Hi, I'd like you to design a petrol-driven, walk-behind tracked carrier for nurseries and market gardens. They move crates and soil along planted rows, and a wheelbarrow sinks while a tractor is too big. It has to straddle a row. The lanes for the tracks are 150 mm wide at the ground, and their centres are anywhere from 700 to 1,000 mm apart, so one person must be able to reset the track gauge in the field with a hand tool. Plants between the tracks stand up to 250 mm high.

Payload is 700 kg. Give me at least 1.1 x 0.6 m of loading area, no higher than 650 mm. Empty it may weigh 320 kg, because it travels on a small trailer with a 2.4 m bed. Keep it under 1.1 m high, and it has to go through a 1.1 m gate at its narrowest setting. With a load it should creep at under 2 km/h, empty it should keep up with a walker at 4 to 6 km/h, and reverse stays below 2.5 km/h. Some paths slope 15 degrees, and it must climb and hold there fully loaded.

The operator walks behind, so when it reverses it must stop before it pins anyone. A helper at the front should also be able to steer and stop it, but never start it. It lives outdoors in mud and rain, and I don't want a battery to charge. We'll sell about 300 a year, and I'm aiming for a build cost of around 2,800 euros. Processes and suppliers are up to you.

**Design reasoning**

**What the row, the slope and the load ask**

At the brief's limits the laden carrier is 700 + 320 = 1,020 kg, or 10.0 kN. On 15 degrees gravity takes 10.0 x sin 15 = 2.6 kN. Rolling resistance, assumed at a tenth of the weight, adds 1.0 kN, so the tracks must pull 3.6 kN.

**Design decisions**

1. **Keep the machinery above the plants.** The deck top is at 580 mm. The engine is 346 mm high; hung under the deck it would reach down to 231 mm and hit the plants. It stands on a plinth over the far rear corner, which leaves the front of the deck for cargo. The gearbox outputs sit at 490 mm, and chains run down to the sprockets at 403 mm. A gearbox in line with the sprockets would save the chains, but its case would hang 87 mm lower, at 218 mm instead of 305.

2. **Slide one track, not two.** Moving both sides keeps the load central but needs two telescoping drives and two sets of slides. For the cost aim only the near track moves, with its own side beam. Four 30 x 40 mm arms run in tubes under the deck. At full width the near track carries 26 % of a centred payload, 1.8 kN, about 0.4 m from the arms' support. If one 3 mm arm took it all: 720 N m / 3,780 mm³ = 190 MPa, in S355.

3. **Set the gauge with a screw.** Dragging the near track sideways takes about 1.6 kN (half of 320 kg, friction near 1), too much for a hand pull and a locking pin. A Tr20 x 4 screw needs about 5 N m with its collar's friction, locks itself, and covers 300 mm in 75 turns.

4. **Stand the legs outside the tracks.** Inside, they would take room from the plants. Outside, they are bent, because they stand 88 to 94 mm from the track's middle. The far front post sees about 0.41 kN m from the payload: 134 MPa in its 30 x 30 x 5 mm tube. Pads spread the moment into the cross tubes.

5. **Narrow tracks, one wheel.** A bought 110 mm rubber track leaves 20 mm each side in its lane. Fourteen identical cast-iron wheels serve as rollers and idlers, so there is one pattern and one bearing set: two 6204 and two seals. Two rollers a side share a rocker. An M12 screw tensions each track.

6. **Two forward gears.** A 4.8 kW engine gives 10 N m steadily and 13 at peak. First gear is 58.9:1, so the sprockets get 10 x 58.9 x 0.85 = 500 N m, or 7.5 kN at their 66.8 mm pitch radius. Second, at 18.6:1, gives 2.4 kN: enough on the level, not on the slope. One ratio can't do both. A turn of the sprocket moves 420 mm, which gives 1.5 and 4.9 km/h forward and 2.0 in reverse.

7. **Steer by releasing a track.** Two hydrostatic drives would steer smoothly, but they don't suit the cost aim. Instead, the centre wheel drives a sliding pinion on each side through jaws. A lever draws one pinion out by 5 mm, and its fork then presses a six-disc brake for that track.

8. **Carry the drive across the moving gap.** Each output turns an 18 mm hexagon bar. The near one slides in a bush and hollow spindle, with the bush fully engaged at both ends of the gauge travel. Play at the bars' ends takes up weldment error. The 530 chains see 325 N m / 48.2 mm = 6.7 kN each at peak torque shared by both tracks, against 40 kN strength. The overhung chain puts 1.58 x 6.7 = 10.6 kN on the outer sprocket bearing, close to a 6206's static rating of about 11 kN.

9. **Stop without the operator's help.** A belt clutch lets the engine idle. A spring-applied 40 N m brake holds whenever the clutch is out and both steering levers are at rest: 40 x 10.85 / 0.0668 m = 6.5 kN, against 2.6 kN needed on 15 degrees. A stop bar behind the deck, with a bumper round the console, trips the clutch lever and has 67 mm of travel at its tube. At the front are two steering levers and a stop lever, whose wire can only pull the clutch out, so it can't start the carrier.

10. **A light deck.** The deck is folded 2.5 mm sheet on five cross tubes, and its top alone weighs about 26 kg before cut-outs (1.79 x 0.735 m). In 4 mm it would be 41 kg.

**Making 300 a year without dies**

- Deck, side beam, track beams, console and guards: laser cut and folded. Flat parts need no tooling. Each track beam is two angles with a welded seam, because the full channel is too deep to fold.
- Legs, arms and cross tubes: sawn S355 tube.
- Wheels, gearbox halves and large pulley: sand-cast iron, then machined. Die-casting tools would be hard to repay at this volume. The cases have 1.5 degrees of draft.
- Gears: hobbed 16MnCr5, case-hardened. Gearbox shafts: turned 42CrMo4, ground where bearings or seals run.
- Housings, collars and chain pullers: turned from free-cutting steel. Bearing bushes: bronze.
- Bought: engine, tracks, chains and chain wheels, belts, bearings, seals, lead screw, drum brake, bellows, grips and cables.
- Deck, side beam and track frames are powder coated, with bores and threads masked.

**Cables**

- Gears and throttle use push-pull cables; steering, brake and front levers use pull cables.
- Loops hold the long runs under the deck. The near front lever's cable slides in its loops as the gauge changes.
- The magneto supplies the ignition. Two wires from the stop button earth it, so there is no battery.

**Putting it together, and getting at it later**

1. Weld and bore the bearing hangers in pairs, weld the deck, side beam and track frames, then coat.
2. Build wheels, rockers and sprocket drives onto the track frames; lever on the tracks.
3. Build the gear train into one case half and close the other by hand. The shafts have 0.5 mm of end float, so the screws preload nothing.
4. Hang the gearbox under the deck; add levers, engine, belts, console and stop bar.
5. Bolt on the far track, slide in the near side, set the arm liners and pin the screw's head.
6. Run and set the cables; fit load sheet and hood.
7. For service, chains tighten by a nut in front of each drive post once its two bolts are eased. The belt keepers swing aside for new belts.

**Check against the brief**

- Payload 700 kg: missed, even on level ground, because the track beams have too little reserve. I estimate about 320 MPa in the far track beam at peak torque, close to the 355 MPa yield of its steel. The beams' 4 mm plate must be thicker, sized with a proper reserve for all the torque on one track. How thick has to be worked out together with the longer track that slopes need; that adds weight.
- Gauge 700 to 1,000 mm, one person: range met, set by a 22 mm hexagon; the effort on soil is to be tested.
- 150 mm lanes: met, 110 mm track.
- 250 mm plants: met, 305 mm under the gearbox.
- Loading area: met, 1,238 x 701 mm at 581 mm.
- Length 2.4 m: met, 2,093 mm with a front lever pulled forward.
- Height 1.1 m: met, 998 mm.
- 1.1 m gate: met, but by only 32 mm. The carrier is 1,068 mm wide closed, because the rear rail's sliding rod stands out on the near side; with that rod drawn out it is 970 mm.
- Empty mass 320 kg: to be weighed. The budget is 250 kg; my estimate of the parts is nearer 287, and the thicker beams and longer tracks come on top. That leaves 33 kg for all changes, whose mass has to be worked out before release.
- Speeds: met, 1.5 km/h laden (under 2), 4.9 empty (4 to 6) and 2.0 in reverse (under 2.5).
- 15 degrees fully loaded: pull and brake force suffice, but missed for a centred load. The loading area's middle is only 203 mm behind the front roller, and facing downhill a load centred 180 mm above the deck already stands over that roller, so on slopes the load must go to the back, in first gear. The front roller must move forward, on a longer track; how far has to be worked out for a tall, centred load that is braked sharply on the way down, and turning will take more force.
- Stopping before pinning anyone: missed behind the side beam, whose rear end needs a stop bar too; behind the deck, to be tested. At 2.0 km/h the tube's 67 mm last 0.12 s, and the bumper moves only about half as far, so the stopping distance, laden and downhill, must first be worked out and the travel sized to it. The throttle lever stands up to 37 mm behind the bumper and must move in. The bumper's 2.5 mm strip alone would yield at about 140 N spread over it, and tripping can take more. The clutch spring's 3.5 mm wire bears about 0.8 kN at most, and 0.8 kN x 7.5 mm = 6 N m at the clutch lever. Through the trip pin and finger that is 0.32 kN at the bumper, or up to 0.5 kN with friction and the bar's own spring. So a 16 x 2.5 mm tube in S355 backs the strip between the bar's arms, and bears 1.3 kN at its middle. Whether the push is gentle enough for a person is part of the test.
- Helper at the front: missed on slopes. The levers steer and stop the carrier and can't engage the clutch. But on a slope, drawing both steering levers part way frees the tracks from the parking brake, and the carrier can roll. Each steering brake must bite before its jaws part, through a spring that lets the fork travel on; its force has to be worked out to hold the laden carrier, and the levers will pull harder. Half of the 2.6 kN, 1.3 kN a track, nearly locks an empty track, which bears 1.6 kN, so light turns at walking speed and the helper's effort are still to be tried. A laden pivot turn can so far be made only from the console; whether the helper needs it is a question to the buyer, still open.
- No battery: met, by magneto ignition and a recoil starter.
- Mud and rain: seals, coating and drains provided; to be tested.
- 2,800 euros: not costed; a priced parts list must show it before release. One sliding side, mechanical steering, common wheels and no dies serve it.

Other trade-offs: at full width the far track carries 74 % of a centred payload, and presses on the ground with at least 65 kPa; whether wet soil bears that is to be tested. With one track released, the other can receive all 650 N m. Unless the track slips first, its chain then pulls with 13.5 kN and puts 1.58 x 13.5 = 21 kN on the outer sprocket bearing, above its static rating. The final drive misses that load: the 30 mm drive shaft would also see about 300 MPa, and the chain wheel's key 450 MPa. The hexagon bar would carry 650 x 13/19 = 445 N m, about 400 MPa in shear; whether its steel bears that is still to be worked out. A stouter shaft, its keys and a sealed bearing that can carry this have to be worked out together.

The model below still has the old track beams, front rollers, sprocket shafts with their keys and outer bearings, steering brakes, and stop bar with throttle. I won't release it until all five are changed and the hexagon bars are shown to bear their torque.

design.py (build123d, millimetres) builds the pieces and their assembly, and ends with product, the parts list, where each made piece names the folder of its shop programs. Its other words: bodies: what moves as one, the first standing still; joins: how the copies of a body hold; joints: a tree, each at 0 in the pose drawn; stops: copies that meet at the end of a range; loops: pins that close a linkage; couples: gears, screws, belts and cables; followers: pushed along until they touch; rolls: how it runs on the floor; springs: their two ends; cables: drawn only; order: each copy with the way it comes from, and how far; show: about six seconds of the product at work; along: threaded on before the wire is fixed; slings: cloth or cord fast to two bodies; carries: the load of its use; yearly: how many are made in a year; spec: the ratings, loads, sizes and flows of such a product; drives: what moves each axis; tools: tool points with their payload. Part 1 of 5:

FILE: design.py
"""Walk-behind tracked carrier with a sliding track gauge: petrol engine, belt clutch, 2F + 1R transaxle, clutch-and-lock steering.

x runs forward from the rearmost roller, y across from the middle of the near track, z up from the floor.
Pairs of sizes are (x, z) in the side view; q is measured outward from the middle of a track.
"""

import functools
import math

from build123d import *


def polar(centre, radius, angle):
    return centre[0] + radius * math.cos(math.radians(angle)), centre[1] + radius * math.sin(math.radians(angle))


def bearing_to(a, b):
    return math.degrees(math.atan2(b[1] - a[1], b[0] - a[0]))


def tan(angle):
    return math.tan(math.radians(angle))


# ---- Main sizes
GAUGE = 1000
GAUGE_TRAVEL = 300
OUT = 115  # outer faces of side beam and deck, from the middle of their track
REAR, FRONT, DECK_Z = -452, 1338, 580
SHEET, PLATE, HEAVY, STOUT, THIN, LOAD_T = 2.5, 4, 5, 6, 1.2, 0.6
UNDER_DECK, DECK_FOLD = DECK_Z - SHEET, 4
TAP_DRILL = {5: 4.2, 6: 5, 8: 6.8, 10: 8.5, 12: 10.2}
PITCH = {5: 0.8, 6: 1, 8: 1.25, 10: 1.5, 12: 1.75, 22: 1.5}
CLEAR = {5: 5.5, 6: 6.6, 8: 9, 10: 11, 12: 13.5}
CLINCH_HOLE, GROMMET_HOLE, ADJUSTER_L = 8.7, 8, 28
ADJUSTERS, ADJUSTER_PLAY, FORK_ADJUSTER = {8: "Cable adjuster", 10: "Fork adjuster"}, 0.5, 10  # by thread
SEAT_GRIP = 0.02  # N7 seats for the outer rings of bearings, m5 on the spindles

# ---- Track and wheels
TRACK_W, TRACK_PITCH, TRACK_LINKS, CARCASS, LUG_H, HORN_H = 110, 60, 51, 14, 11, 25
FIRST_LINK_X = 30
WHEEL_R, WHEEL_HALF, WHEEL_GAP, HUB_R, HUB_HALF = 62.5, 43, 23, 30, 40
WHEEL_BORE, WHEEL_SHOULDER, CLIP_GROOVE, AXLE_D = 47 - SEAT_GRIP, 17, (49.5, 1.85), 20
ROLLER_Z = LUG_H + CARCASS + WHEEL_R
ROCKER, ROCKER_ARM, ROCKER_SWING = (326, 128), 118, 12
ROLLERS = [(0, ROLLER_Z), (ROCKER[0] - ROCKER_ARM, ROLLER_Z), (ROCKER[0] + ROCKER_ARM, ROLLER_Z), (660, ROLLER_Z), (898, ROLLER_Z)]
REAR_IDLER, FRONT_IDLER, FORK_RISE = (-70, 202), (1086, 276), 25
SPROCKET, SPROCKET_TEETH, SPROCKET_R, SPROCKET_T = (-22, 403), 7, 61, 15
CORD = SPROCKET_TEETH * TRACK_PITCH / 2 / math.pi - SPROCKET_R  # steel cords, from the track's inner face

# ---- Track frame
BEAM_HALF, BEAM_Z, BEAM_END = 50, 200, 968
CHEEK_IN = BEAM_HALF - PLATE
SLOT_W = AXLE_D + 0.5
TIES = [(48, 155), (136, 155), (518, 150), (730, 150), (831, 139), (936, 168)]
SPARE_HOLES = [(843, 151), (950, 158)]
TIE_D, EYE_HALF, ROD_D, ROD_Z, MID_ROD_TURN = 16, 15, 10, 40, (797, 40)
ROCKER_IN, ROCKER_PIN_D, ROCKER_TUBE_D, ROCKER_BUSH_D, NIPPLE_ANGLE = CHEEK_IN - 0.5 - PLATE, 25, 40, 30, -50
TENSION_Z, TENSION_X, TENSION_END, TENSION_PLATE_T, TENSION_TRAVEL = 225, 347, 827, 12, 65
TENSION_HEAD_X, TENSION_SCREW_L, SLIDE_CAP_T, FORK_BASE_X, FORK_BASE_T, BAND = 317, 110, 8, 980, 10, (3, 20)
SLIDE_X = TENSION_HEAD_X + TENSION_SCREW_L
DRIVE_POST_X, DRIVE_BOLTS, DRIVE_SPARE, FITTED_D = 39, (248, 328), 366, 11  # DIN 609 M10 bolts in reamed holes
DIAPHRAGM_T, DIAPHRAGM_H, FRONT_DIAPHRAGM_X = 6, 32, TENSION_END - 30  # across the beam, under the drive post's rear and front walls and the tension tube's mouth
POST_DRAIN_D = 12  # in the beam's seam, which is left unwelded there: lets rain and mud out of the open drive post
LEG_X, LEG_TOP, SLEEVE_Z, LEG_SIDE_BOLT, LEG_FRONT_BOLT, LEG_SLOT = (99, 406, 737), 500, 328, 478, 441, 397
LEG_SLOT_W, LEG_SLOT_ENDS = 11, (-3.5, 3.5)
REAR_LEG_Q, LEG_Q = OUT - SHEET - 24, OUT - SHEET - 19  # the posts lie in the outer front corner of their sleeves
FOOT_LEAN, FOOT_TOP, KNEE_Z, KNEE_TOP, STRUT_SLOPE, POST_Z = 35, 302, 260, 310, 25, 286

# ---- Tubes: width, height, wall
TENSION_TUBE, SLIDE_TUBE, FOOT_TUBE, STRUT_TUBE, KNEE_TUBE = (50, 50, 4), (40, 40, 2.5), (40, 50, 3), (40, 40, 3), (40, 40, 4.5)
REAR_POST_TUBE, POST_TUBE, REAR_SLEEVE_TUBE, SLEEVE_TUBE = (40, 40, 4), (30, 30, 5), (50, 50, 4), (40, 40, 4)
ARM_TUBE, LIGHT_ARM_TUBE, RIB_TUBE, GUIDE_TUBE = (30, 40, 3), (30, 40, 2), (35, 45, 2), (40, 50, 2)
RAIL_TUBE, FAR_RAIL_TUBE, STUB_TUBE, SPACER_TUBE, SHAFT_TUBE = (16, 1.5), (16, 2), (22, 2), (12, 1.5), (30, 3)  # round: diameter, wall
STOP_TUBE, TAIL_TUBE = (16, 2.5), (22, 1.5)
LEG_NUT, POST_BUSH_D = (14, 15), 16  # welded into hollow posts, for a full thread and a solid grip

# ---- Final drive
CHAIN_PITCH, CHAIN_LINKS, CHAIN_TEETH, CHAIN_Q, CHAIN_WHEEL_T = 15.875, 34, (13, 19), 78, 9  # the chain passes 11 clear of the track's edge
CHAIN_R = [CHAIN_PITCH / 2 / math.sin(math.pi / n) for n in CHAIN_TEETH]
OUTPUT = (-134, 490)
CHAIN_LINE = bearing_to(OUTPUT, SPROCKET)
HOUSING = (70, 92, 19, 41)  # spigot, flange, length, radius of the screws
HOUSING_SEAT, HOUSING_FLANGE_T, HOUSING_LIP, LIP_BORE = 62 - SEAT_GRIP, 7, 3, 55
HOUSING_FLAT = 42  # flanges and hangers are cut back to this toward the sprocket: the track's lugs pass 13 clear
PULL_TRAVEL, PULL_SLOT_W, PULLER_D, PULL_STUD_L = (-1.5, 5.5), 11.5, 28, 40  # the drive plates tilt about their lower bolt; the chain's centres go with the upper one, by 1.06 of its travel
DRIVE_PLATE_Q, HANGER_Q = 25, (-10, 43)  # inner faces of the plates that carry the housings
HANGER_BORE, HANGER_HOLES, HANGER_TIE = HOUSING[0] + 0.03, (90, 130, 170), (28, 1.5)  # two tubes, in the innermost holes, join each pair of hangers
SPINDLE_BEARING_END = HOUSING_LIP + 14
DRIVE_D, SPINDLE_D, SPINDLE_BORE, HEX, SPINDLE_HEX, FINAL_HEX = 30, 35, 25, 18, 30, 32
HEX_BORE, WOBBLE = HEX + 0.2, 0.6  # with this play at both ends a drive shaft leans 1.3 degrees: 3 mm out of line on the far side, 5 on the near
SPINDLE_SHOULDER, SHIMS, SHIM_T = HANGER_Q[1] + SPINDLE_BEARING_END, 2, 1  # shims to suit the hangers as welded, for 0.1 to 0.5 of end float
SPINDLE_CLIP = HANGER_Q[0] - SPINDLE_BEARING_END - SHIMS * SHIM_T
SLEEVE_SOCKET, SLEEVE_L, SLEEVE_D, SLEEVE_PILOT, SLEEVE_SCREW, SLEEVE_Q = 20, 33, 44.5, 3, 10, SPINDLE_CLIP - 6
SPINDLE_END, HEX_BUSH_L, HEX_BUSH_PILOT, SHAFT_TUBE_L = SLEEVE_Q - SLEEVE_SOCKET + 1.5, 50, 4, 154
CHAIN_HUB = (DRIVE_PLATE_Q + HOUSING[2], 88)

# ---- Deck and side beam
BEAM_IN, SIDE_Z, DECK_Y, DECK_WALL_Z, NOSE_Z = 45, 516, 380, 500, 555
FAR_Y = GAUGE + OUT
ARM_X, ARM_Z, BEARER_X, ARM_START = (-355, 90, 740, 1171), 545, LEG_X[1] - 1, -60
ARM_END, GUIDE_BOTTOM = FAR_Y - SHEET - GAUGE_TRAVEL, ARM_Z - RIB_TUBE[1] / 2
GUIDE_Z, GUIDE_PAD, ARM_BEVEL, SHOE = GUIDE_BOTTOM + GUIDE_TUBE[1] / 2, (30, 40), 30, (33, 22)  # an arm has 3 to spare at each side of its guide and 2 under the pad
LEG_PAD, LEG_PAD_HOLE, SLEEVE_TOP = 58, 28, GUIDE_BOTTOM - STOUT  # a square pad, just hidden by the side wall
LINER_GAP, LINER_T, LINER_SCREW, LINER_TRAVEL = 30, 3, (34, 11), 3
LEAD, LEAD_PITCH, LEAD_HOLE, LEAD_FLANGE, LEAD_BOSS_L, LEAD_BOSS_D, LEAD_JOURNAL = (340, 540), 4, 54, (50, 16), 45, 25, 14
LEAD_FLANGE_Y, LEAD_BOSS_Y, LEAD_SCREW_R, LEAD_HEAD = DECK_Y + 1, FAR_Y + 10, 19, (22, 20)
LEAD_COLLAR, LEAD_COLLAR_PIN = (24, 20), (6, 22)  # diameter, length
LEAD_NUT_Y, NUT_FLANGE_BORE = LEAD_FLANGE_Y + LEAD_FLANGE[1], LEAD_COLLAR[0] + 1
BAY, BEAM_BAY = ((ARM_X[0] + w / 2, ARM_X[1] - w / 2) for w in (GUIDE_TUBE[0], RIB_TUBE[0]))  # between the cross tubes that carry the drive
PEG_D, PEG_HEAD, PEG_Z = 8, (12, 2.5), SIDE_Z - 30
CABLE_STOP = {body: (ARM_X[3] + tube[0] / 2, 514) for body, tube in (("frame", GUIDE_TUBE), ("side beam", RIB_TUBE))}
PEG_L = (UNDER_DECK - 5 - PEG_Z, GUIDE_BOTTOM - PEG_Z)  # along the wall, and under a tube
PEG_X, GUARD_X, GUARD_SCREW, GUARD_STAY_Z, GUARD_STAY_W = (-306, 240, 650, 1174), (-181, 69), (-26, 553), 441, 16
LOAD_SHEET, CUP_D, LOAD_SCREWS = (76, 1314, 386, 1087), 50, [(x, y) for x in (130, 1262) for y in (470, 1030)]
RAIL_Z, END_RAIL_Z, RAIL_BEND, RAIL_Y, FAR_RAIL_Y = 690, 700, 35, -90, 1095
NEAR_RAIL_X, FAR_RAIL_X, RAIL_MOUTH_Y = (-312, 1240), (148, 1240), 368
REAR_RAIL_X, FRONT_RAIL_X = REAR + SHEET + RAIL_TUBE[0] / 2, FRONT - SHEET - RAIL_TUBE[0] / 2
RAIL_POST_Y, RAIL_ROD_D, CLAMP_L, CLAMP_Y, RAIL_FOOT = (400, 690), 12, 68, -75, DECK_Z - 17  # the tubes stand in holes and are welded from below
DECK_POSTS = [*((x, FAR_RAIL_Y) for x in (*FAR_RAIL_X, FRONT_RAIL_X)), (FRONT_RAIL_X, RAIL_POST_Y[0]), *((REAR_RAIL_X, y) for y in RAIL_POST_Y)]
BEAM_POSTS = [(x, RAIL_Y) for x in (*NEAR_RAIL_X, sum(NEAR_RAIL_X) / 2, FRONT_RAIL_X, REAR_RAIL_X)]

# ---- Plinth, hood and console
PLINTH_Y, PLINTH_Z, PLINTH_FRONT, BULKHEAD_Z = 735, 632, 67.2, 697
BULKHEAD_T, HAND_HOLE = 3, (-435, -320, 990, 1070)  # the hole, under the console, reaches the cable adjusters' lower nuts
PLINTH_W = FAR_Y - PLINTH_Y
PLINTH_MID = PLINTH_Y + PLINTH_W / 2
HOOP_X, HOOP_Z, HOOP_R, HOOP_FOOT = (-293, 58), 980.5, 32, 820.5
HOOP_HALF = PLINTH_W / 2 - THIN - RAIL_TUBE[0] / 2
HOOD_SCREWS = [(-125, 675), (125, 675)]  # across, high
FILLER, FILLER_D, LID_PIVOT = (-195, 40), 120, (-105, -40)  # along, across
CONSOLE_X, CONSOLE_TOP, CONSOLE_KNEE, CONSOLE_SLOPE, CONSOLE_LOW = (-539, -277), 818, -305, 19, 648
PANEL_SCREWS, CONSOLE_FEET, TAB = (18, 212), (-385, -300), 22  # the screws are measured down the slope
BUTTON, THROTTLE, STUB_L = (195, 914), (790, 697), 52
BUMPER_X, BAR_TUBE, BAR_Y, BAR_HANGER_Y = -587, (-527, 555), (375, 1065), (920, 1045)
BAR_PIVOT, BAR_CROSS, BAR_BOSS, FINGER_L, FINGER_W, BAR_ANCHOR_Z = (-520, 722), (-522, 668), (20, 13.5), 66, 11, 587
BAR_PLAY = 0.75  # on each side of an arm, between its boss and its washer
BAR_BUSH_L = HEAVY + 2 * BAR_PLAY

# ---- Levers: pivot, lean back from upright, swing
STEER_PIVOT, STEER_LEAN, STEER_SWING, STEER_Y, STEER_STAND_T = (-345, 690), 17, 40, (862, 937), 8
GEAR_PIVOT, GEAR_LEAN, GEAR_SWING, GEAR_Y = (-354, 726), 14, 18, 806
CLUTCH_PIVOT, CLUTCH_LEAN, CLUTCH_SWING, CLUTCH_Y, PAST_CENTRE = (-441, 712), 30, 70, 748, 10
FRONT_PIVOT, FRONT_LEAN, FRONT_Y, FRONT_ARM_ANGLE = (1313, 412), -17, 958, 125
STOP_LEAN, STOP_Y = -30, 1060  # the front stop lever, on the same pivot; pushed back, it ends where the others rest
STOP_SWING = FRONT_LEAN - STOP_LEAN
PIN_D, HUB_D, HUB_L, HUB_START, ROD_PLANE, SOCKET_L = 12, 22, 30, 3.1, 14, 30
CRANK_AT, CLIP_AT = HUB_START + HUB_L - PLATE, HUB_START + HUB_L + 0.2
CRANK_PLANE = CRANK_AT + PLATE / 2  # from a lever's stand
LEVER_D, LEVER_THREAD, SOCKET_THREAD = (10, 12), 35, 20
FORK_CRANK, LINK_CRANK, GEAR_CRANK, FRONT_CRANK, STOP_CRANK, LEVER_FOOT = 20, 88, 91, (100, 114), 48, 23
CLUTCH_CRANK, TRIP_CRANK, TRIP_D = 54, 25, 10
BRAKE_PIN, STOP_WIRE_PIN = (22, 50), (28, 13)  # where two wires pull on the clutch crank: radius, and angle with the clutch in
STOP_PIN_D, STOP_PIN_L, STOP_PIN_R, STOP_PIN_PROUD = 10, 28, 18.5, 2
STOP_PIN_ASIDE = math.degrees(math.asin((STOP_PIN_D + LEVER_D[0]) / 2 / STOP_PIN_R))  # from a rod that lies against the pin
STOP_PIN_ANGLES = (90 + FRONT_LEAN + STOP_PIN_ASIDE, 205)

# ---- Transaxle. Places are (x, z) from the output shaft; v runs across from the split of the case.
BOX_Y, BACKLASH = 694, 0.15
LOW_PINION, TOP_PINION, LOW_WHEEL, TOP_WHEEL = (2.5, 14, 0.3), (2.5, 28, 0), (2.5, 38, -0.3), (2.5, 24, 0)  # module, teeth, shift
REVERSE_IDLER, REVERSE_WHEEL, PINION, WHEEL_GEAR = (2.5, 21, -0.3), (2.5, 30, 0.3), (3, 13, 0.3), (3, 40, -0.3)
FINAL_PINION, FINAL_GEAR = (3, 17, 0.1), (3, 41, -0.1)
POINT_DEPTH, POINT_LAND = 2.6, 0.3  # teeth that slide into mesh end in a roof of 90 degrees


def centres(a, b):
    return a[0] * (a[1] + b[1]) / 2


FINAL = (0, 0)
STEER = polar(FINAL, centres(FINAL_PINION, FINAL_GEAR), -95)
COUNTER = polar(STEER, centres(PINION, WHEEL_GEAR), 180)
INPUT = polar(COUNTER, centres(LOW_PINION, LOW_WHEEL), 125)
SPANS = centres(LOW_PINION, REVERSE_IDLER), centres(LOW_PINION, LOW_WHEEL), centres(REVERSE_IDLER, REVERSE_WHEEL)
IDLER = polar(INPUT, SPANS[0], bearing_to(INPUT, COUNTER) - math.degrees(math.acos((SPANS[0] ** 2 + SPANS[1] ** 2 - SPANS[2] ** 2) / 2 / SPANS[0] / SPANS[1])))
RAIL_OFFSET, FORK_OFFSET, FORK_ANGLE = 48, 52, -30
SHIFT_RAIL, FORK_RAIL = polar(INPUT, RAIL_OFFSET, 76), polar(STEER, FORK_OFFSET, FORK_ANGLE)
CASE_ROOM = [(STEER, 69), (FINAL, 69), (SHIFT_RAIL, 30), (INPUT, 46), (IDLER, 36), (COUNTER, 57)]
CASE_WALL, CASE_DEPTH, CASE_DRAFT, FLANGE_T, PAD_Z, SEAT_V, BOSS_V = 5, 88, 1.5, 11, 14, 84, 110
GASKET, END_FLOAT = 0.4, 0.5  # the gasket is oil-proof paper; every shaft is a push fit in its bearings and floats between them, so that the case closes by hand and preloads nothing
SHOULDER_V, WEEP = SEAT_V - END_FLOAT / 2, (6, 2, 34)  # the weep groove: width, depth, reach
EARS, DOWELS = [(1, 48), (1, -3), (0, -18), (0, -85), (5, -118), (4, 190), (2, 140), (2, 104)], [(0, -52), (3, 163)]  # circle of the case, angle
DOWEL, DIAMOND = (8, 20), (7.98, 2.2)  # diameter and length; the diamond pin's head and its lands
DIAMOND_SHANK, DIAMOND_COLLAR, COLLAR_SEAT = 8.02, 11, (12, 2)  # 8 p6; the collar lies flush in a counterbore of the near case, under the gasket
FRONT_LUG, REAR_LUG = (0, 1), (6, 7)
BRAKE_SCREWS, PLUGS = [polar(COUNTER, 56, a) for a in (-40, 170)], [(-66, 26), (52, -40), polar(STEER, 55, -72)]  # filler with breather, level, drain
BELT_GUARD_SCREWS = [BRAKE_SCREWS[0], polar(COUNTER, 48, -85)]
GEAR_W, SHIFT_STEP, LOW_V, TOP_V, SPACER_ROOM, FINAL_V, FINAL_W, FINAL_HUB = 12, 14, 12, -30, 16, 24, 18, 2
SPACER_L = SPACER_ROOM - END_FLOAT / 5  # the five spacers leave the countershaft's wheels the same float
INNER_V = FINAL_V + FINAL_W + FINAL_HUB  # each output shaft's second bearing
STEER_D, CENTRE_D, STEER_JOURNAL = 28, 30, (25, 15)
JAW_FLOOR, JAW_H, JAW_R, JAW_PLAY, JAW_DRAFT, DOG_TRAVEL = 11, 5, (16, 22), 2.5, 5, 5  # a pinion is free after 4.7 of its travel, and its fork meets the brake at 5
POST_R, POST_ANGLES, POST_V, POST = 47.5, (15, 135, 255), SEAT_V - 1, (10, 25)  # the shoulder screws that carry a steering brake; they centre its discs to 0.5
DISCS, DISC_D, DISC_T, LAMELLA_T, BACKING_T, LAMELLA_BORE = 6, 84, 1.2, 1, 8, 60
PACK_V = POST_V - POST[1]
DISC_GAP = (POST[1] - BACKING_T - DISCS * DISC_T - (DISCS - 1) * LAMELLA_T - PLATE) / 2 / DISCS
POSTS, FORK_T = [polar(STEER, POST_R, a) for a in POST_ANGLES], 8
FORK_V = PACK_V - DOG_TRAVEL - FORK_T
DOG_GROOVE, DOG_NECK, DOG_END, SPRING_START, SPRING_END = (FORK_V - 0.3, FORK_V + FORK_T + 0.1), 35, 75.5, 57, 83
STUB_END, SOCKET_DEPTH, STUB_PIN_V, SHAFT_STEP = 124, 27, 117, BOSS_V + 1
RAIL_D, FORK_RAIL_D, FORK_RAIL_L, SHIFT_RAIL_L, DETENT_V, SPOOL_CHEEK = 12, 16, 88, 125, 122, 4
SHIFT_RAIL_V, GUIDE_WALL, GUIDE_END = TOP_V - 0.3 - SPOOL_CHEEK, 4, 11
HEX_TIP_Y, DOG_SPRING, JOCKEY_SPRING, CLUTCH_SPRING, BAR_SPRING = (205, 945), (2.8, 35), (1.8, 16), (3.5, 24), (1.4, 12)  # springs: wire, outside

# ---- Engine and belt clutch
CRANKSHAFT, ENGINE_FEET = (-153, PLINTH_Z + 106), [(x, y) for x in (-70, 92) for y in (30, 110)]  # 162 x 80 feet of the 200 cm3 class
ENGINE_Y, ENGINE_FACE, FACE_R, FACE_ANGLES = 859, 8, 46, (135, -45)  # two of the four holes on the 92 circle of an SAE J609 A flange
EARTH_STUD, LUG_L = (-75, 100, -33), 20  # on the back of the crankcase
PULLEY_R, PULLEY_W, BELT_PITCH, BELT_H, BELT_TOP = (40, 80), 35, 15, 8, 3.3
GROOVE_W, GROOVE_DEPTH, GROOVE_ANGLE = 11, 12, (34, 38)  # ISO 4183, section A
PULLEY_Y, SHAFT_END = BOX_Y + SHAFT_STEP, SHAFT_STEP + PULLEY_W - 0.5
EXHAUST, TAIL_LAP, TAIL_BEND, TAIL_END_Z = (160, -15, 165), 18, 55, 500  # mouth of the silencer
TAIL = (CRANKSHAFT[0] + EXHAUST[0], 768)  # where the pipe goes down through the plinth
STAY_SCREW = (TAIL[0] - 40, TAIL[1])
JOCKEY_PIVOT, JOCKEY_ARM, JOCKEY_ANGLE, JOCKEY_R, JOCKEY_SWING, JOCKEY_Y = (-228, 755), 90, -90, 45, 27, CLUTCH_Y
LUG_R, LUG_ANGLE = 30, 118
JOCKEY, ROD_LUG = polar(JOCKEY_PIVOT, JOCKEY_ARM, JOCKEY_ANGLE), polar(JOCKEY_PIVOT, LUG_R, LUG_ANGLE)
SPRING_LUG, SPRING_ANCHOR = polar(JOCKEY_PIVOT, 32, 0), (-196, 648)
CLUTCH_TURN = bearing_to(CLUTCH_PIVOT, ROD_LUG) + 180 + PAST_CENTRE
ROD_PIN, TRIP_PIN = (polar(CLUTCH_PIVOT, r, CLUTCH_TURN) for r in (CLUTCH_CRANK, TRIP_CRANK))
CLUTCH_ROD_D, ROD_EYE_D, ROD_OFFSET, TRUNNION, CLUTCH_SPRING_L = 8, 16, 13.5, 16, 46
ROD_SPAN = math.dist(ROD_PIN, ROD_LUG)
OVERTRAVEL = ROD_SPAN - math.dist(polar(CLUTCH_PIVOT, CLUTCH_CRANK, CLUTCH_TURN - CLUTCH_SWING), polar(JOCKEY_PIVOT, LUG_R, LUG_ANGLE - JOCKEY_SWING))  # what the rod squeezes its spring by once the belts are tight
SPRING_RESERVE = 4.5  # short belts stop the jockey early, and the spring gives so much more
KEEPER_D, KEEPER_R, KEEPER_LEAD = 8, 51.5, 30  # with the belt guard they lift the slack belts off the engine's pulley
BELT_GUARD_R, BELT_GUARD_ARC, BELT_GUARD_BAND = PULLEY_R[1] + BELT_TOP + 3.5, (180, 347), (2, 50)  # it leaves the pulley upright behind, and along the belts in front
BELT_GUARD_LEGS, BELT_FOOT_ARC, BELT_COVER_TOP, SHIELD_T, SHIELD_Y = (63, 85), (195, 318), 572, 2, PULLEY_Y - 4

# ---- Where the control cables pass
FORK_HOLES, LINK_HOLES = ([(STEER_PIVOT[0] + r, y + CRANK_PLANE) for y in STEER_Y] for r in (FORK_CRANK, -LINK_CRANK))
GEAR_HOLE, BRAKE_HOLE, STOP_HOLE = (-436, GEAR_Y + CRANK_PLANE), (-428, CLUTCH_Y + CRANK_PLANE - 5.5), (-408, CLUTCH_Y + CRANK_PLANE + 5.5)
PLINTH_ADJUSTERS = [*((c, FORK_ADJUSTER) for c in FORK_HOLES), *((c, 8) for c in (*LINK_HOLES, GEAR_HOLE, STOP_HOLE, BRAKE_HOLE))]
STOP_CABLE_STOP = (FRONT_PIVOT[0] - STOP_CRANK, 452)
THROTTLE_HOLE = (850, 715)  # across, high, in the console's back
LOOP_D, LOOP_W, LOOP_H, LANE_Y = 5, 28, 34, 920
PLINTH_LOOPS, DECK_LOOPS = [(x, LANE_Y) for x in (-270, -110)], [(x, LANE_Y) for x in (ARM_X[1], BEARER_X, ARM_X[2])]
CROSS_LOOPS, BEAM_LOOP = [(ARM_X[2], y) for y in (600, 420)], (ARM_X[2], 22)  # the near cable slides through these as the gauge closes, and bows out under the deck


# ================================================================ Sketch helpers
SIDE = Plane.XZ  # the side view; its normal points to the near side


def path_edges(points, closed):
    """Lines through (x, y) points; a third number rounds that corner."""
    n, ends, edges = len(points), [], []
    for k, point in enumerate(points):
        here, radius = Vector(*point[:2]), point[2] if len(point) > 2 else 0
        if not radius or not closed and k in (0, n - 1):
            ends.append((here, None, here))
            continue
        back, on = ((Vector(*points[j % n][:2]) - here).normalized() for j in (k - 1, k + 1))
        half = math.radians(back.get_angle(on)) / 2
        reach = radius / math.tan(half)
        ends.append((here + back * reach, here + (back + on).normalized() * radius * (1 / math.sin(half) - 1), here + on * reach))
    for k, (start, middle, end) in enumerate(ends):
        if middle is not None:
            edges.append(Edge.make_three_point_arc(start, middle, end))
        if (closed or k < n - 1) and (ends[(k + 1) % n][0] - end).length > 1e-6:
            edges.append(Edge.make_line(end, ends[(k + 1) % n][0]))
    return edges


def facing_up(wire):
    face = Face(wire)
    return face if face.normal_at().Z > 0 else -face


def outline(points):
    return facing_up(Wire(path_edges(points, True)))


def window(x0, x1, y0, y1, r=0):
    return outline([(x0, y0, r), (x1, y0, r), (x1, y1, r), (x0, y1, r)])


def disc(centre, d):
    return Face(Wire.make_circle(d / 2, Plane((*centre, 0))))


def hexagon(flats, turn=0):
    return outline([polar((0, 0), flats / math.sqrt(3), turn + 60 * k) for k in range(6)])


def wrapped(circles):
    """A band drawn anticlockwise round (centre, radius) circles; a negative radius presses on its back. Gives centre, radius, and the angles at which it meets and leaves each."""
    leaves = [bearing_to(a, b) - 90 + math.degrees(math.asin((r - s) / math.dist(a, b))) for (a, r), (b, s) in zip(circles, circles[1:] + circles[:1])]
    return [(c, r, leaves[k - 1], leaves[k - 1] + math.copysign(1, r) * (math.copysign(1, r) * (leaves[k] - leaves[k - 1]) % 360)) for k, (c, r) in enumerate(circles)]


def band(circles, grow=0):
    arcs, edges = wrapped(circles), []
    for (c, r, a, b), (c2, r2, a2, _) in zip(arcs, arcs[1:] + arcs[:1]):
        edges += [Edge.make_three_point_arc(*(polar(c, r + grow, t) for t in (a, (a + b) / 2, b))), Edge.make_line(polar(c, r + grow, b), polar(c2, r2 + grow, a2))]
    return Wire(edges)


def hull(circles, grow=0):
    return facing_up(band(circles, grow))


def slot(a, b, width):
    return hull([(a, width / 2), (b, width / 2)])


def along_band(circles, count, start):
    """Even steps along a band, from so far past its first circle: point, and the angle that points outward."""
    arcs, runs = wrapped(circles), []
    for (c, r, _, b), (c2, r2, a2, b2) in zip(arcs, arcs[1:] + arcs[:1]):
        runs += [(math.dist(polar(c, r, b), polar(c2, r2, a2)), polar(c, r, b), 0, b), (r2 * math.radians(b2 - a2), c2, r2, a2)]
    total, steps = sum(run[0] for run in runs), []
    for k in range(count):
        s = (start + k * total / count) % total
        for length, point, r, a in runs:
            if s <= length:
                steps.append((polar(point, r, a + math.degrees(s / r)), a + math.degrees(s / r)) if r else (polar(point, s, a + 90), a))
                break
            s -= length
    return steps


def fold(points, t, r):
    """The section of a folded sheet: the points follow one face, and the metal lies to their left; r is the inside radius."""
    ways = [bearing_to(a, b) for a, b in zip(points, points[1:])]
    one, other = [], []
    for point, a, b in zip(points, ways[:1] + ways, ways + ways[-1:]):
        turn = (b - a + 180) % 360 - 180
        one.append((*point, bool(turn) * (r + t * (turn > 0))))
        other.append((*polar(point, t / math.cos(math.radians(turn / 2)), a + 90 + turn / 2), bool(turn) * (r + t * (turn < 0))))
    return outline(one + other[::-1])


def turned(points):
    """A half section of (radius, z) points, to revolve about z."""
    return Plane.XZ * outline(points)


def sector(centre, r, start, end):
    return facing_up(Wire([Edge.make_line(centre, polar(centre, r, start)), Edge.make_three_point_arc(*(polar(centre, r, a) for a in (start, (start + end) / 2, end))), Edge.make_line(polar(centre, r, end), centre)]))


def cylinder(d, z0, z1, centre=(0, 0)):
    return Solid.make_cylinder(d / 2, abs(z1 - z0), Plane((*centre, min(z0, z1))))


def drilled(d, depth, start, way, thread=0, thread_depth=0):
    """A hole with the drill's point; a thread stands at its major diameter."""
    mouth = [(thread / 2, 0), (thread / 2, thread_depth), (d / 2, thread_depth)] if thread else [(d / 2, 0)]
    return Plane(start, z_dir=way) * Solid.revolve(turned([(0, 0), *mouth, (d / 2, depth), (0, depth + d / 2 / tan(59))]), 360, Axis.Z)


def tapped(m, depth, start, way):
    return drilled(TAP_DRILL[m], depth + 3 * PITCH[m], start, way, m, depth)


def cross_hole(d, point, way, length=400):
    return Solid.make_cylinder(d / 2, length, Plane(point, z_dir=way))


def gear_radius(gear):
    module, teeth, shift = gear
    return module * (teeth / 2 + 1 + shift)


def root_radius(gear):
    module, teeth, shift = gear
    return module * (teeth / 2 - 1.25 + shift)


def gear_outline(gear, play=0):
    """Involute teeth of 20 degrees, one of them on +x; with play, a hole that they slide in."""
    module, teeth, shift = gear
    alpha, pitch = math.radians(20), module * teeth / 2
    base, root, tip = pitch * math.cos(alpha), root_radius(gear) + 4 * play, gear_radius(gear) + 2 * play

    def half(r):
        roll = math.acos(min(base / r, 1))
        return math.degrees((module * (math.pi / 2 + 2 * shift * math.tan(alpha)) - BACKLASH + 2 * play) / 2 / pitch + math.tan(alpha) - alpha - math.tan(roll) + roll)

    low, edges = max(base, root), []
    radii = [low + (tip - low) * (k / 5) ** 1.5 for k in range(6)]
    for a in (360 * k / teeth for k in range(teeth)):
        for hand in (-1, 1):
            edges.append(Edge.make_spline([Vector(*polar((0, 0), r, a + hand * half(r))) for r in radii]))
            if low > root:
                edges.append(Edge.make_line(*(polar((0, 0), r, a + hand * half(low)) for r in (root, low))))
        edges.append(Edge.make_three_point_arc(*(polar((0, 0), tip, a + k * half(tip)) for k in (-1, 0, 1))))
        edges.append(Edge.make_three_point_arc(*(polar((0, 0), root, a + t) for t in (half(low), 180 / teeth, 360 / teeth - half(low)))))
    return facing_up(Wire(edges))


def meshing(turn, gear, mate, a, b):
    """The angle at which the mate at b stands when the gear at a stands at turn."""
    line = bearing_to(a, b)
    return line + 180 + 180 / mate[1] - (turn - line) * gear[1] / mate[1]


# ================================================================ Families of plain pieces
def corner(section):
    return 1.5 * section[2]


def box_tube(section, length, start=0, end=0, holes=()):
    """Along z; the mitres rise with x."""
    w, h, wall = section
    with BuildPart() as tube:
        with BuildSketch(Plane.XY.offset(-w)):
            RectangleRounded(w, h, corner(section))
            RectangleRounded(w - 2 * wall, h - 2 * wall, corner(section) - wall, mode=Mode.SUBTRACT)
        extrude(amount=length + 2 * w)
        split(bisect_by=Plane((0, 0, 0), z_dir=(-tan(start), 0, 1)), keep=Keep.TOP)
        split(bisect_by=Plane((0, 0, length), z_dir=(-tan(end), 0, 1)), keep=Keep.BOTTOM)
        for hole in holes:
            add(hole, mode=Mode.SUBTRACT)
    return tube.part


def revolved(points, cuts=()):
    with BuildPart() as part:
        revolve(turned(points), Axis.Z)
        for cut in cuts:
            add(cut, mode=Mode.SUBTRACT)
    return part.part


def ring(bore, d, length, lead=0):
    """Along z, with lead-in chamfers outside."""
    outside = [(d / 2 - lead, 0), (d / 2, lead), (d / 2, length - lead), (d / 2 - lead, length)] if lead else [(d / 2, 0), (d / 2, length)]
    return revolved([(bore / 2, 0), *outside, (bore / 2, length)])


def round_tube(section, length):
    return ring(section[0] - 2 * section[1], section[0], length)


def coil(spring, length):
    return round_tube(spring[::-1], length)


def plate(face, t, holes=(), cuts=()):
    """A flat piece from z = 0; holes are (centre, diameter)."""
    with BuildPart() as part:
        extrude(face, t, dir=(0, 0, 1))
        for cut in [*cuts, *(disc(*hole) for hole in holes)]:
            extrude(cut, t, dir=(0, 0, 1), mode=Mode.SUBTRACT)
    return part.part


def bent(points, d, wall=0):
    """Rod or tube along (x, y, bend radius) points."""
    path = Wire(path_edges(points, False))
    with BuildPart() as part:
        with BuildSketch(Plane(path @ 0, z_dir=path % 0)):
            Circle(d / 2)
            if wall:
                Circle(d / 2 - wall, mode=Mode.SUBTRACT)
        sweep(path=path)
    return part.part


def keyseat(d, key, z):
    """A round-ended seat on +x of a shaft, for a DIN 6885 key (width, height, length, depth) with its middle at z."""
    width, _, length, depth = key
    return Solid.extrude(Plane.YZ.offset(d / 2 - depth) * slot((0, z - (length - width) / 2), (0, z + (length - width) / 2), width), (depth + 1, 0, 0))


def keyway_top(d, key):
    return d / 2 - key[3] + key[1] + 0.3


def keyway(d, key, z0, z1):
    return Solid.extrude(Plane.XY.offset(z0) * window(0, keyway_top(d, key), -key[0] / 2, key[0] / 2), (0, 0, z1 - z0))


DRIVE_KEY, CHAIN_KEY, ENGINE_KEY, INPUT_KEY = (8, 7, 50, 4), (8, 7, 40, 4), (6, 6, 28, 3.5), (5, 5, 28, 3)


# ================================================================ Running gear
TRACK_WHEELS = [(ROLLERS[0], WHEEL_R), (ROLLERS[4], WHEEL_R), (FRONT_IDLER, WHEEL_R), (SPROCKET, SPROCKET_R), (REAR_IDLER, WHEEL_R)]
TRACK_STEPS = along_band([(c, r + CORD) for c, r in TRACK_WHEELS], 2 * TRACK_LINKS, FIRST_LINK_X)  # a link, a sprocket hole, a link ...
SPROCKET_TURN = min(TRACK_STEPS[1::2], key=lambda step: math.dist(step[0], polar(SPROCKET, SPROCKET_R, 125)))[1]


def make_track():
    """Bought as an endless band with steel links and cords; drawn as it lies on the wheels."""
    top = CARCASS - CORD
    with BuildPart() as link:
        for hand in (1, -1):
            lug = [Plane.YZ.offset(z) * window(-half, half, hand * near, hand * far) for z, half, near, far in ((top - 5, 23, 8, TRACK_W / 2 - 1), (top + LUG_H, 7, 12, TRACK_W / 2 - 6))]
            horn = [Plane.YZ.offset(-z) * window(-half, half, hand * 9.5, hand * far) for z, half, far in ((CORD - 2, 11, 21), (CORD + HORN_H, 3.5, 15))]
            loft(lug)
            loft(horn)
    hole = Solid.make_box(CARCASS + 8, 34, 18, Plane((-CORD - 5, -17, -9)))
    with BuildPart() as track:
        extrude(hull(TRACK_WHEELS, CARCASS), TRACK_W / 2, both=True)
        extrude(hull(TRACK_WHEELS), TRACK_W, both=True, mode=Mode.SUBTRACT)
        add([Location((*point, 0), angle) * solid for point, angle in TRACK_STEPS[0::2] for solid in link.solids()], clean=False)
        add([Location((*point, 0), angle) * hole for point, angle in TRACK_STEPS[1::2]], mode=Mode.SUBTRACT, clean=False)
    return track.part


def wheel_face(tread=WHEEL_R, rim=WHEEL_HALF, hub=HUB_HALF):
    """The outside of one dish, from the groove between the two to the end of the hub."""
    return [(HUB_R, WHEEL_GAP - 4, 4), (tread, WHEEL_GAP + 1), (tread, rim), (WHEEL_R - 4, rim), (WHEEL_R - 6, WHEEL_GAP + 7, 9), (HUB_R + 0.5, WHEEL_GAP + 2, 4), (HUB_R - 0.5, hub)]


def make_wheel():
    groove_d, groove_w = CLIP_GROOVE
    bore = [(WHEEL_BORE / 2 + 1, HUB_HALF), (WHEEL_BORE / 2, HUB_HALF - 1), (WHEEL_BORE / 2, WHEEL_SHOULDER), (groove_d / 2, WHEEL_SHOULDER), (groove_d / 2, WHEEL_SHOULDER - groove_w), (WHEEL_BORE / 2, WHEEL_SHOULDER - groove_w)]
    half = wheel_face() + bore
    return revolved(half + [(p[0], -p[1], *p[2:]) for p in half[::-1]])


def tapped_bar(half_section, m, depth):
    """A bar that is the same at both ends, tapped in each."""
    end = half_section[-1][1]
    points = [(0, -end), *((r, -z) for r, z in half_section[::-1]), *half_section, (0, end)]
    return revolved(points, [tapped(m, depth, (0, 0, way * end), (0, 0, -way)) for way in (1, -1)])


def make_axle():
    end = BEAM_HALF - 0.5
    return tapped_bar([(12.5, WHEEL_SHOULDER), (AXLE_D / 2, WHEEL_SHOULDER), (AXLE_D / 2, end - 1), (AXLE_D / 2 - 1, end)], 10, 25)


def make_collar():
    """Carries the seal's lip, and covers it."""
    length = CHEEK_IN - WHEEL_SHOULDER - 14
    return revolved([(10.05, 0), (11.5, 0), (12.5, 1), (12.5, length - 4), (22, length - 4), (22, length - 0.5), (21.5, length), (10.05, length)])


def axle_slot(centre, angle):
    return slot(centre, polar(centre, 40, angle), SLOT_W)


def beam_half(hand):
    """The beam is too deep a channel for the brake, so it is two angles with a seam between"""
    tip, arch, web_end = ROLLER_Z - 15.5, ROCKER[1] + 22, 6
    cheek = [(BEAM_END, BEAM_Z + 1), (BEAM_END, 144, 40), (940, tip, 6), (866, tip, 6), (838, 121, 40), (782, 146, 70), (720, 124, 40), (686, tip, 6), (632, tip, 6), (586, 98, 60), (490, arch, 100),
             (ROCKER[0] + 35, arch, 5), (ROCKER[0] + 27, 103, 4), (ROCKER[0] - 27, 103, 4), (ROCKER[0] - 35, arch, 5), (180, arch, 120), (105, 122, 150), (34, tip, 12), (-22, tip, 12), (-60, 107, 40),
             (-86, 144, 25), (-86, 230, 6), (-38, 230, 12), (-4, 200), (-4, 186, 4), (web_end, 186, 4), (web_end, BEAM_Z + 1)]
    with BuildPart() as beam:
        extrude(Plane.YZ.offset(web_end) * fold([(hand * BEAM_HALF, 0), (hand * BEAM_HALF, BEAM_Z), (0, BEAM_Z)][::hand], PLATE, PLATE), BEAM_END, dir=(1, 0, 0))
        extrude(SIDE.offset(-hand * CHEEK_IN) * window(-100, web_end, 0, 240), PLATE, dir=(0, hand, 0))
        extrude(SIDE * outline(cheek), 60, both=True, mode=Mode.INTERSECT)
        cuts = [axle_slot(ROLLERS[k], -90) for k in (0, 3, 4)] + [axle_slot(REAR_IDLER, 180), disc(ROCKER, CLEAR[10])] + [disc(c, CLEAR[8]) for c in TIES + SPARE_HOLES]
        extrude([SIDE * cut for cut in cuts], 60, both=True, mode=Mode.SUBTRACT)
        extrude(Plane.XY.offset(BEAM_Z) * disc((DRIVE_POST_X, 0), POST_DRAIN_D), 2 * PLATE, both=True, mode=Mode.SUBTRACT)
    return beam.part


def make_near_beam_half():
    return beam_half(-1)


def make_far_beam_half():
    return beam_half(1)


def make_rocker_plate():
    """Pivots inside the cheek; its arms are joggled out into the cheek's plane, and meet it at the end of their swing."""
    drop, joggle = ROLLER_Z - ROCKER[1], CHEEK_IN - ROCKER_IN
    half = [(36, -27, 30), (98, -56, 4), (138, -56, 4), (138, -24, 14), (66, 8.4), (44, 12), (24, 27, 20)]
    with BuildPart() as arm:
        extrude(SIDE * fold([(-150, joggle), (-74, joggle), (-39, 0), (39, 0), (74, joggle), (150, joggle)], PLATE, PLATE), 70, both=True)
        extrude(outline(half + [(-p[0], *p[1:]) for p in half[::-1]]), 20, both=True, mode=Mode.INTERSECT)
        extrude([disc((0, 0), ROCKER_BUSH_D + 1), *(axle_slot((x, drop), -90) for x in (-ROCKER_ARM, ROCKER_ARM))], 20, both=True, mode=Mode.SUBTRACT)
    return arm.part


def rocker_tube_blank():
    return ring(ROCKER_BUSH_D, ROCKER_TUBE_D - 1, 2 * ROCKER_IN, 0.5)


def make_rocker_tube():
    """Grease goes in between the bushes and drives the dirt out past them"""
    with BuildPart() as tube:
        add(rocker_tube_blank())
        add(cross_hole(6, (0, 0, ROCKER_IN), (1, 0, 0)), mode=Mode.SUBTRACT)
    return tube.part


def make_grease_nipple():
    with BuildPart() as nipple:
        extrude(hexagon(7), 3)
        revolve(turned([(0, -5), (3, -5), (3, 3), (2.2, 4), (2.2, 6), (3.25, 7.5, 1.5), (2, 10), (0, 10)]), Axis.Z)
    return nipple.part


def make_rocker_bush():
    return ring(ROCKER_PIN_D, ROCKER_BUSH_D + 0.07, 30, 0.8)


def make_rocker_pin():
    r = (ROCKER_PIN_D - 0.14) / 2  # the bushes close by half of that when they are pressed in
    return tapped_bar([(r, CHEEK_IN - 1), (r - 1, CHEEK_IN)], 10, 22)


def make_rod_eye():
    return ring(8.5, TIE_D, 2 * EYE_HALF)


def make_eye_spacer():
    return round_tube(SPACER_TUBE, CHEEK_IN - EYE_HALF)


# The rods run between the track's horns and keep it on.
ROCKER_ROD = [(0.5 - ROCKER_TUBE_D / 2, 0), (-53, 0, 13), (-53, ROD_Z - ROCKER[1], 20), (53, ROD_Z - ROCKER[1], 20), (53, 0, 13), (ROCKER_TUBE_D / 2 - 0.5, 0)]
REAR_ROD = [(TIES[0][0], TIES[0][1] - TIE_D / 2), (TIES[0][0], ROD_Z, 20), (164, ROD_Z, 20), polar(TIES[1], TIE_D / 2, bearing_to(TIES[1], (164, ROD_Z)))]
MID_ROD = [(490, ROD_Z), (*MID_ROD_TURN, 20), polar(MID_ROD_TURN, 100, 120)]
CLIMB = (ROLLERS[4][0] + (ROLLER_Z - ROD_Z) * tan(22.5), ROD_Z)
FRONT_ROD = [(TIES[4][0], TIES[4][1] - TIE_D / 2), (TIES[4][0], ROD_Z, 20), (*CLIMB, ROLLER_Z - ROD_Z), (*polar(CLIMB, (sum(TIES[5]) - sum(CLIMB)) / math.sqrt(2), 45), 20), polar(TIES[5], TIE_D / 2, -45)]


def make_rocker_rod():
    return bent(ROCKER_ROD, ROD_D)

def make_rear_rod():
    return bent(REAR_ROD, ROD_D)


def make_mid_rod():
    return bent(MID_ROD, ROD_D)


def make_front_rod():
    return bent(FRONT_ROD, ROD_D)


def make_rod_plate():
    top, low, beside = TIES[2][1] - TIE_D / 2, ROD_Z + ROD_D / 2, polar(MID_ROD_TURN, ROD_D / 2, 210)
    face = outline([(506, top, 2), (506, 112, 6), (574, low), (722, low), polar(beside, 75, 120), (beside[0] - (top - beside[1]) / tan(60), top)])
    return plate(face, PLATE, cuts=[slot((ROLLERS[3][0], ROLLER_Z + 1), (ROLLERS[3][0], BEAM_Z), 2 * HUB_R + 8)])


def make_tension_tube():
    return box_tube(TENSION_TUBE, TENSION_END - TENSION_X - TENSION_PLATE_T)


def make_tension_plate():
    return plate(window(-25, 25, -25, 25, corner(TENSION_TUBE)), TENSION_PLATE_T, [((0, 0), 12)])


def make_tension_band():
    (t, width), half = BAND, TENSION_TUBE[0] / 2
    return plate(fold([(-half, -half), (-half, half), (half, half), (half, -half)], t, corner(TENSION_TUBE)), width)


def make_slide_tube():
    return box_tube(SLIDE_TUBE, FORK_BASE_X - SLIDE_X - SLIDE_CAP_T)


def make_slide_cap():
    return plate(window(-18.5, 18.5, -18.5, 18.5, 3), SLIDE_CAP_T, [((10, 10), 6)])


def make_fork_base():
    return plate(window(-CHEEK_IN, CHEEK_IN, -21, 29), FORK_BASE_T)


def make_fork_cheek():
    base, low, tip = FORK_BASE_X - FRONT_IDLER[0], TENSION_Z - 21 - FRONT_IDLER[1], polar((0, 0), 16, FORK_RISE)
    cheek = [(base, low, 2), (-44, low, 10), (*polar(tip, 30, FORK_RISE - 90), 4), (*polar(tip, 30, FORK_RISE + 90), 4), (base + 12, -10, 8), (base, low + 50, 4)]
    return plate(outline(cheek), PLATE, cuts=[axle_slot((0, 0), FORK_RISE)])


# ---- Legs: a post on the track frame, bolted into a sleeve under the deck or side beam
FOOT_L = (FOOT_TOP - BEAM_Z) / math.cos(math.radians(FOOT_LEAN))
KNEE_MITRE = (90 - STRUT_SLOPE) / 2
STRUT_L = (LEG_Q - TENSION_TUBE[0] / 2) / math.cos(math.radians(STRUT_SLOPE))
DRIVE_POST_L = 145


def make_foot():
    return box_tube(FOOT_TUBE, FOOT_L, FOOT_LEAN, FOOT_LEAN)


def make_foot_cap():
    return plate(window(-25, 25, -25, 25, 4), PLATE, [((0, 0), 6)])


def make_strut():
    return box_tube(STRUT_TUBE, STRUT_L, STRUT_SLOPE, -KNEE_MITRE)


def make_knee():
    return box_tube(KNEE_TUBE, KNEE_TOP - KNEE_Z, KNEE_MITRE)


def leg_holes(d, foot):
    return [cross_hole(d, (0, -50, LEG_SIDE_BOLT - foot), (0, 1, 0)), cross_hole(d, (0, 0, LEG_FRONT_BOLT - foot), (1, 0, 0))]


def make_rear_post():
    return box_tube(REAR_POST_TUBE, LEG_TOP - FOOT_TOP - PLATE, holes=leg_holes(LEG_NUT[0], FOOT_TOP + PLATE))


def make_post():
    return box_tube(POST_TUBE, LEG_TOP - POST_Z, holes=leg_holes(LEG_NUT[0], POST_Z))


def make_leg_nut():
    return ring(10, LEG_NUT[0] - 0.2, LEG_NUT[1])


def leg_sleeve(section):
    spare = Solid.extrude(SIDE.offset(50) * slot(*((x, LEG_SLOT - SLEEVE_Z) for x in LEG_SLOT_ENDS), LEG_SLOT_W), (0, 100, 0))
    return box_tube(section, SLEEVE_TOP - SLEEVE_Z, holes=[*leg_holes(13, SLEEVE_Z), spare])


def make_rear_sleeve():
    return leg_sleeve(REAR_SLEEVE_TUBE)


def make_sleeve():
    return leg_sleeve(SLEEVE_TUBE)


def make_leg_pad():
    """Seats all four walls of a sleeve, and takes the leg's moment past the thin floor of the cross tube to its sides; the hole lightens it inside the sleeve"""
    return plate(window(-LEG_PAD / 2, LEG_PAD / 2, 0, LEG_PAD, 2), STOUT, [((0, SLEEVE_TUBE[1] / 2), LEG_PAD_HOLE)])


def make_gusset():
    past_pad, under_pad = (LEG_PAD - SLEEVE_TUBE[0]) / 2 + 0.5, SLEEVE_TOP - SIDE_Z - 0.5
    return plate(outline([(0, -48), (128, 0), (128, UNDER_DECK - SIDE_Z), (past_pad, UNDER_DECK - SIDE_Z), (past_pad, under_pad), (0, under_pad)]), PLATE)


# ---- Final drive
def make_diaphragm():
    """Takes a moment to both cheeks of the beam: that of chain and track from the drive post's foot, or that of a turn from the tension tube's mouth"""
    return plate(outline([(-CHEEK_IN, -DIAPHRAGM_H, 1), (CHEEK_IN, -DIAPHRAGM_H, 1), (CHEEK_IN, 0, PLATE + 1), (-CHEEK_IN, 0, PLATE + 1)]), DIAPHRAGM_T)


def make_drive_post():
    """The lower bolt is the drive plates' pivot, and the upper one runs in slots."""
    low, high = (z - BEAM_Z for z in DRIVE_BOLTS)
    slots = Solid.extrude(SIDE.offset(50) * slot(*((x, high) for x in PULL_TRAVEL), PULL_SLOT_W), (0, 100, 0))
    return box_tube(TENSION_TUBE, DRIVE_POST_L, 0, 45, [cross_hole(POST_BUSH_D, (0, -50, low), (0, 1, 0)), slots, cross_hole(CLEAR[10], (0, 0, high), (1, 0, 0))])


def make_post_bush():
    return ring(FITTED_D, POST_BUSH_D - 0.2, TENSION_TUBE[1])


PULLER_L = TENSION_TUBE[1] - 2 * TENSION_TUBE[2] - 0.4


def puller_blank():
    return ring(FITTED_D + 0.2, PULLER_D, PULLER_L, 1)


def make_chain_puller():
    """Lies on the upper bolt inside the post, and keeps the walls apart. With both bolts eased, the nut on its stud draws both drive plates forward and tightens the chain"""
    with BuildPart() as puller:
        add(puller_blank())
        add(cross_hole(10, (-PULLER_D, 0, PULLER_L / 2), (1, 0, 0)), mode=Mode.SUBTRACT)
    return puller.part


def housing_screws(centre=(0, 0), turn=0):
    return [polar(centre, HOUSING[3], turn + 45 + 90 * k) for k in range(4)]


def drive_plate(hand):
    """In the side view, from the face that lies on the post; hand 1 has its flange toward +z."""
    edge = DRIVE_POST_X + 27
    face = [(edge + 1, 232), (edge + 1, 386), (edge - 16, 386, 6), (16, 450, 40), (-74, 450, 50), (-74, 372, 40), (-36, 335, 20), (-36, 280, 6), (0, 232, 6)]
    section = [(-90, 0), (edge, 0), (edge, 30 * hand)]
    with BuildPart() as side:
        extrude(SIDE * fold(section[::hand], HEAVY, HEAVY), 500, dir=(0, 1, 0))
        extrude(outline(face), 40, both=True, mode=Mode.INTERSECT)
        holes = [(SPROCKET, HOUSING[0] + 0.3), *((c, 5) for c in housing_screws(SPROCKET)), *(((DRIVE_POST_X, z), FITTED_D) for z in (*DRIVE_BOLTS, DRIVE_SPARE))]
        extrude([disc(*hole) for hole in holes], 10, both=True, mode=Mode.SUBTRACT)
    return side.part


def make_near_drive_plate():
    return drive_plate(1)


def make_far_drive_plate():
    return drive_plate(-1)


def housing_blank():
    r, flange, length, top, seat = HOUSING[0] / 2, HOUSING[1] / 2, HOUSING[2], HEAVY + HOUSING_FLANGE_T, HOUSING_SEAT / 2
    return revolved([(r - 0.5, 0), (r, 0.5), (r, HEAVY), (flange, HEAVY), (flange, top), (r, top), (r, length),
                     (seat + 0.5, length), (seat, length - 0.5), (seat, HOUSING_LIP), (LIP_BORE / 2, HOUSING_LIP), (LIP_BORE / 2, 0)])


def make_housing():
    """For a sealed 6007 or 6206 bearing"""
    with BuildPart() as housing:
        add(housing_blank())
        extrude([window(HOUSING_FLAT, HOUSING[1], -HOUSING[1] / 2, HOUSING[1] / 2), *(disc(c, CLEAR[5]) for c in housing_screws())], HOUSING[2], mode=Mode.SUBTRACT)
    return housing.part


SPROCKET_HUB_D = 54


def make_sprocket():
    tooth = [(SPROCKET_R, -22), (SPROCKET_R, -14, 3), (74, -4, 2), (74, 4, 2), (SPROCKET_R, 14, 3), (SPROCKET_R, 22)]
    return plate(outline([(*polar((0, 0), p[0], p[1] + 360 * k / SPROCKET_TEETH), *p[2:]) for k in range(SPROCKET_TEETH) for p in tooth]), SPROCKET_T, [((0, 0), SPROCKET_HUB_D + 0.4)])


def sprocket_hub_blank():
    end, r = DRIVE_PLATE_Q + HOUSING_LIP, SPROCKET_HUB_D / 2
    half = [(r, 21), (r - 1, 22), (20, 22), (20, end), (DRIVE_D / 2 + 0.5, end), (DRIVE_D / 2, end - 0.5)]
    return revolved(half + [(x, -z) for x, z in half[::-1]])


def make_sprocket_hub():
    with BuildPart() as hub:
        add(sprocket_hub_blank())
        add(keyway(DRIVE_D, DRIVE_KEY, -30, 30), mode=Mode.SUBTRACT)
    return hub.part


DRIVE_SEATS = [(DRIVE_KEY, 0), (CHAIN_KEY, sum(CHAIN_HUB) / 2)]


def drive_shaft_blank():
    r, z0, z1 = DRIVE_D / 2, 0.5 - CHAIN_HUB[0], CHAIN_HUB[1] - 0.5
    return revolved([(0, z0), (r - 1, z0), (r, z0 + 1), (r, z1 - 1), (r - 1, z1), (0, z1)], [tapped(10, 19, (0, 0, z0), (0, 0, 1)), tapped(10, 19, (0, 0, z1), (0, 0, -1))])


def make_drive_shaft():
    with BuildPart() as shaft:
        add(drive_shaft_blank())
        add([keyseat(DRIVE_D, key, z) for key, z in DRIVE_SEATS], mode=Mode.SUBTRACT)
    return shaft.part


def make_end_washer():
    return plate(disc((0, 0), 37), PLATE, [((0, 0), CLEAR[10])])


HANGER_HOLE_Z, HANGER_TIE_L = (UNDER_DECK + GUIDE_BOTTOM) / 2 - OUTPUT[1], HANGER_Q[1] - HANGER_Q[0] + 2 * HEAVY


def hanger(bay, bore=HANGER_BORE):
    """Takes the chain's pull to the two cross tubes. A pair is welded to its ties and bored in line before it goes under the deck or side beam"""
    (x0, x1), (top, low, edge) = (x - OUTPUT[0] for x in bay), (z - OUTPUT[1] for z in (UNDER_DECK, GUIDE_BOTTOM, SIDE_Z))
    holes = [((0, 0), bore), *((c, 5) for c in housing_screws(turn=CHAIN_LINE)), *(((hand * x, HANGER_HOLE_Z), HANGER_TIE[0] + 0.3) for x in HANGER_HOLES for hand in (-1, 1))]
    heel, toe = (polar(polar((0, 0), HOUSING_FLAT, CHAIN_LINE), along, CHAIN_LINE + 90) for along in (-30, 34))
    return plate(outline([(x0, top), (x0, low), (-56, edge, 20), (-48, heel[1], 44), (*heel, 20), (*toe, 20), (56, edge, 16), (x1, low), (x1, top)]), HEAVY, holes)


def make_near_hanger():
    return hanger(BEAM_BAY)


def make_far_hanger():
    return hanger(BAY)


def make_hanger_tie():
    return round_tube(HANGER_TIE, HANGER_TIE_L)


SPINDLE_FLATS, SPINDLE_HOLE = SLEEVE_Q + 1, 7.5


def spindle_blank():
    r, bore, seat, end = (SPINDLE_D + SEAT_GRIP) / 2, SPINDLE_BORE / 2, CHAIN_Q - CHAIN_WHEEL_T / 2, CHAIN_Q + CHAIN_WHEEL_T / 2
    return revolved([(bore, SPINDLE_END), (SPINDLE_HEX / 2 - 0.5, SPINDLE_END), (r, SPINDLE_END + 2), (r, SPINDLE_CLIP - 1.6), (16.5, SPINDLE_CLIP - 1.6), (16.5, SPINDLE_CLIP), (r, SPINDLE_CLIP),
                     (r, SPINDLE_SHOULDER), (21, SPINDLE_SHOULDER), (21, seat), (r - 0.05, seat), (r - 0.05, end), (bore, end)])


def make_spindle():
    """Hollow, so that the hexagon bar runs into it when the gauge is closed"""
    with BuildPart() as spindle:
        add(spindle_blank())
        extrude(Plane.XY.offset(SPINDLE_END) * Face(Wire.make_circle(SPINDLE_D), [hexagon(SPINDLE_HEX).outer_wire()]), SPINDLE_FLATS - SPINDLE_END, dir=(0, 0, 1), mode=Mode.SUBTRACT)
        add(cross_hole(SPINDLE_HOLE, (0, 0, SLEEVE_Q - SLEEVE_SCREW), (0, 1, 0)), mode=Mode.SUBTRACT)
    return spindle.part
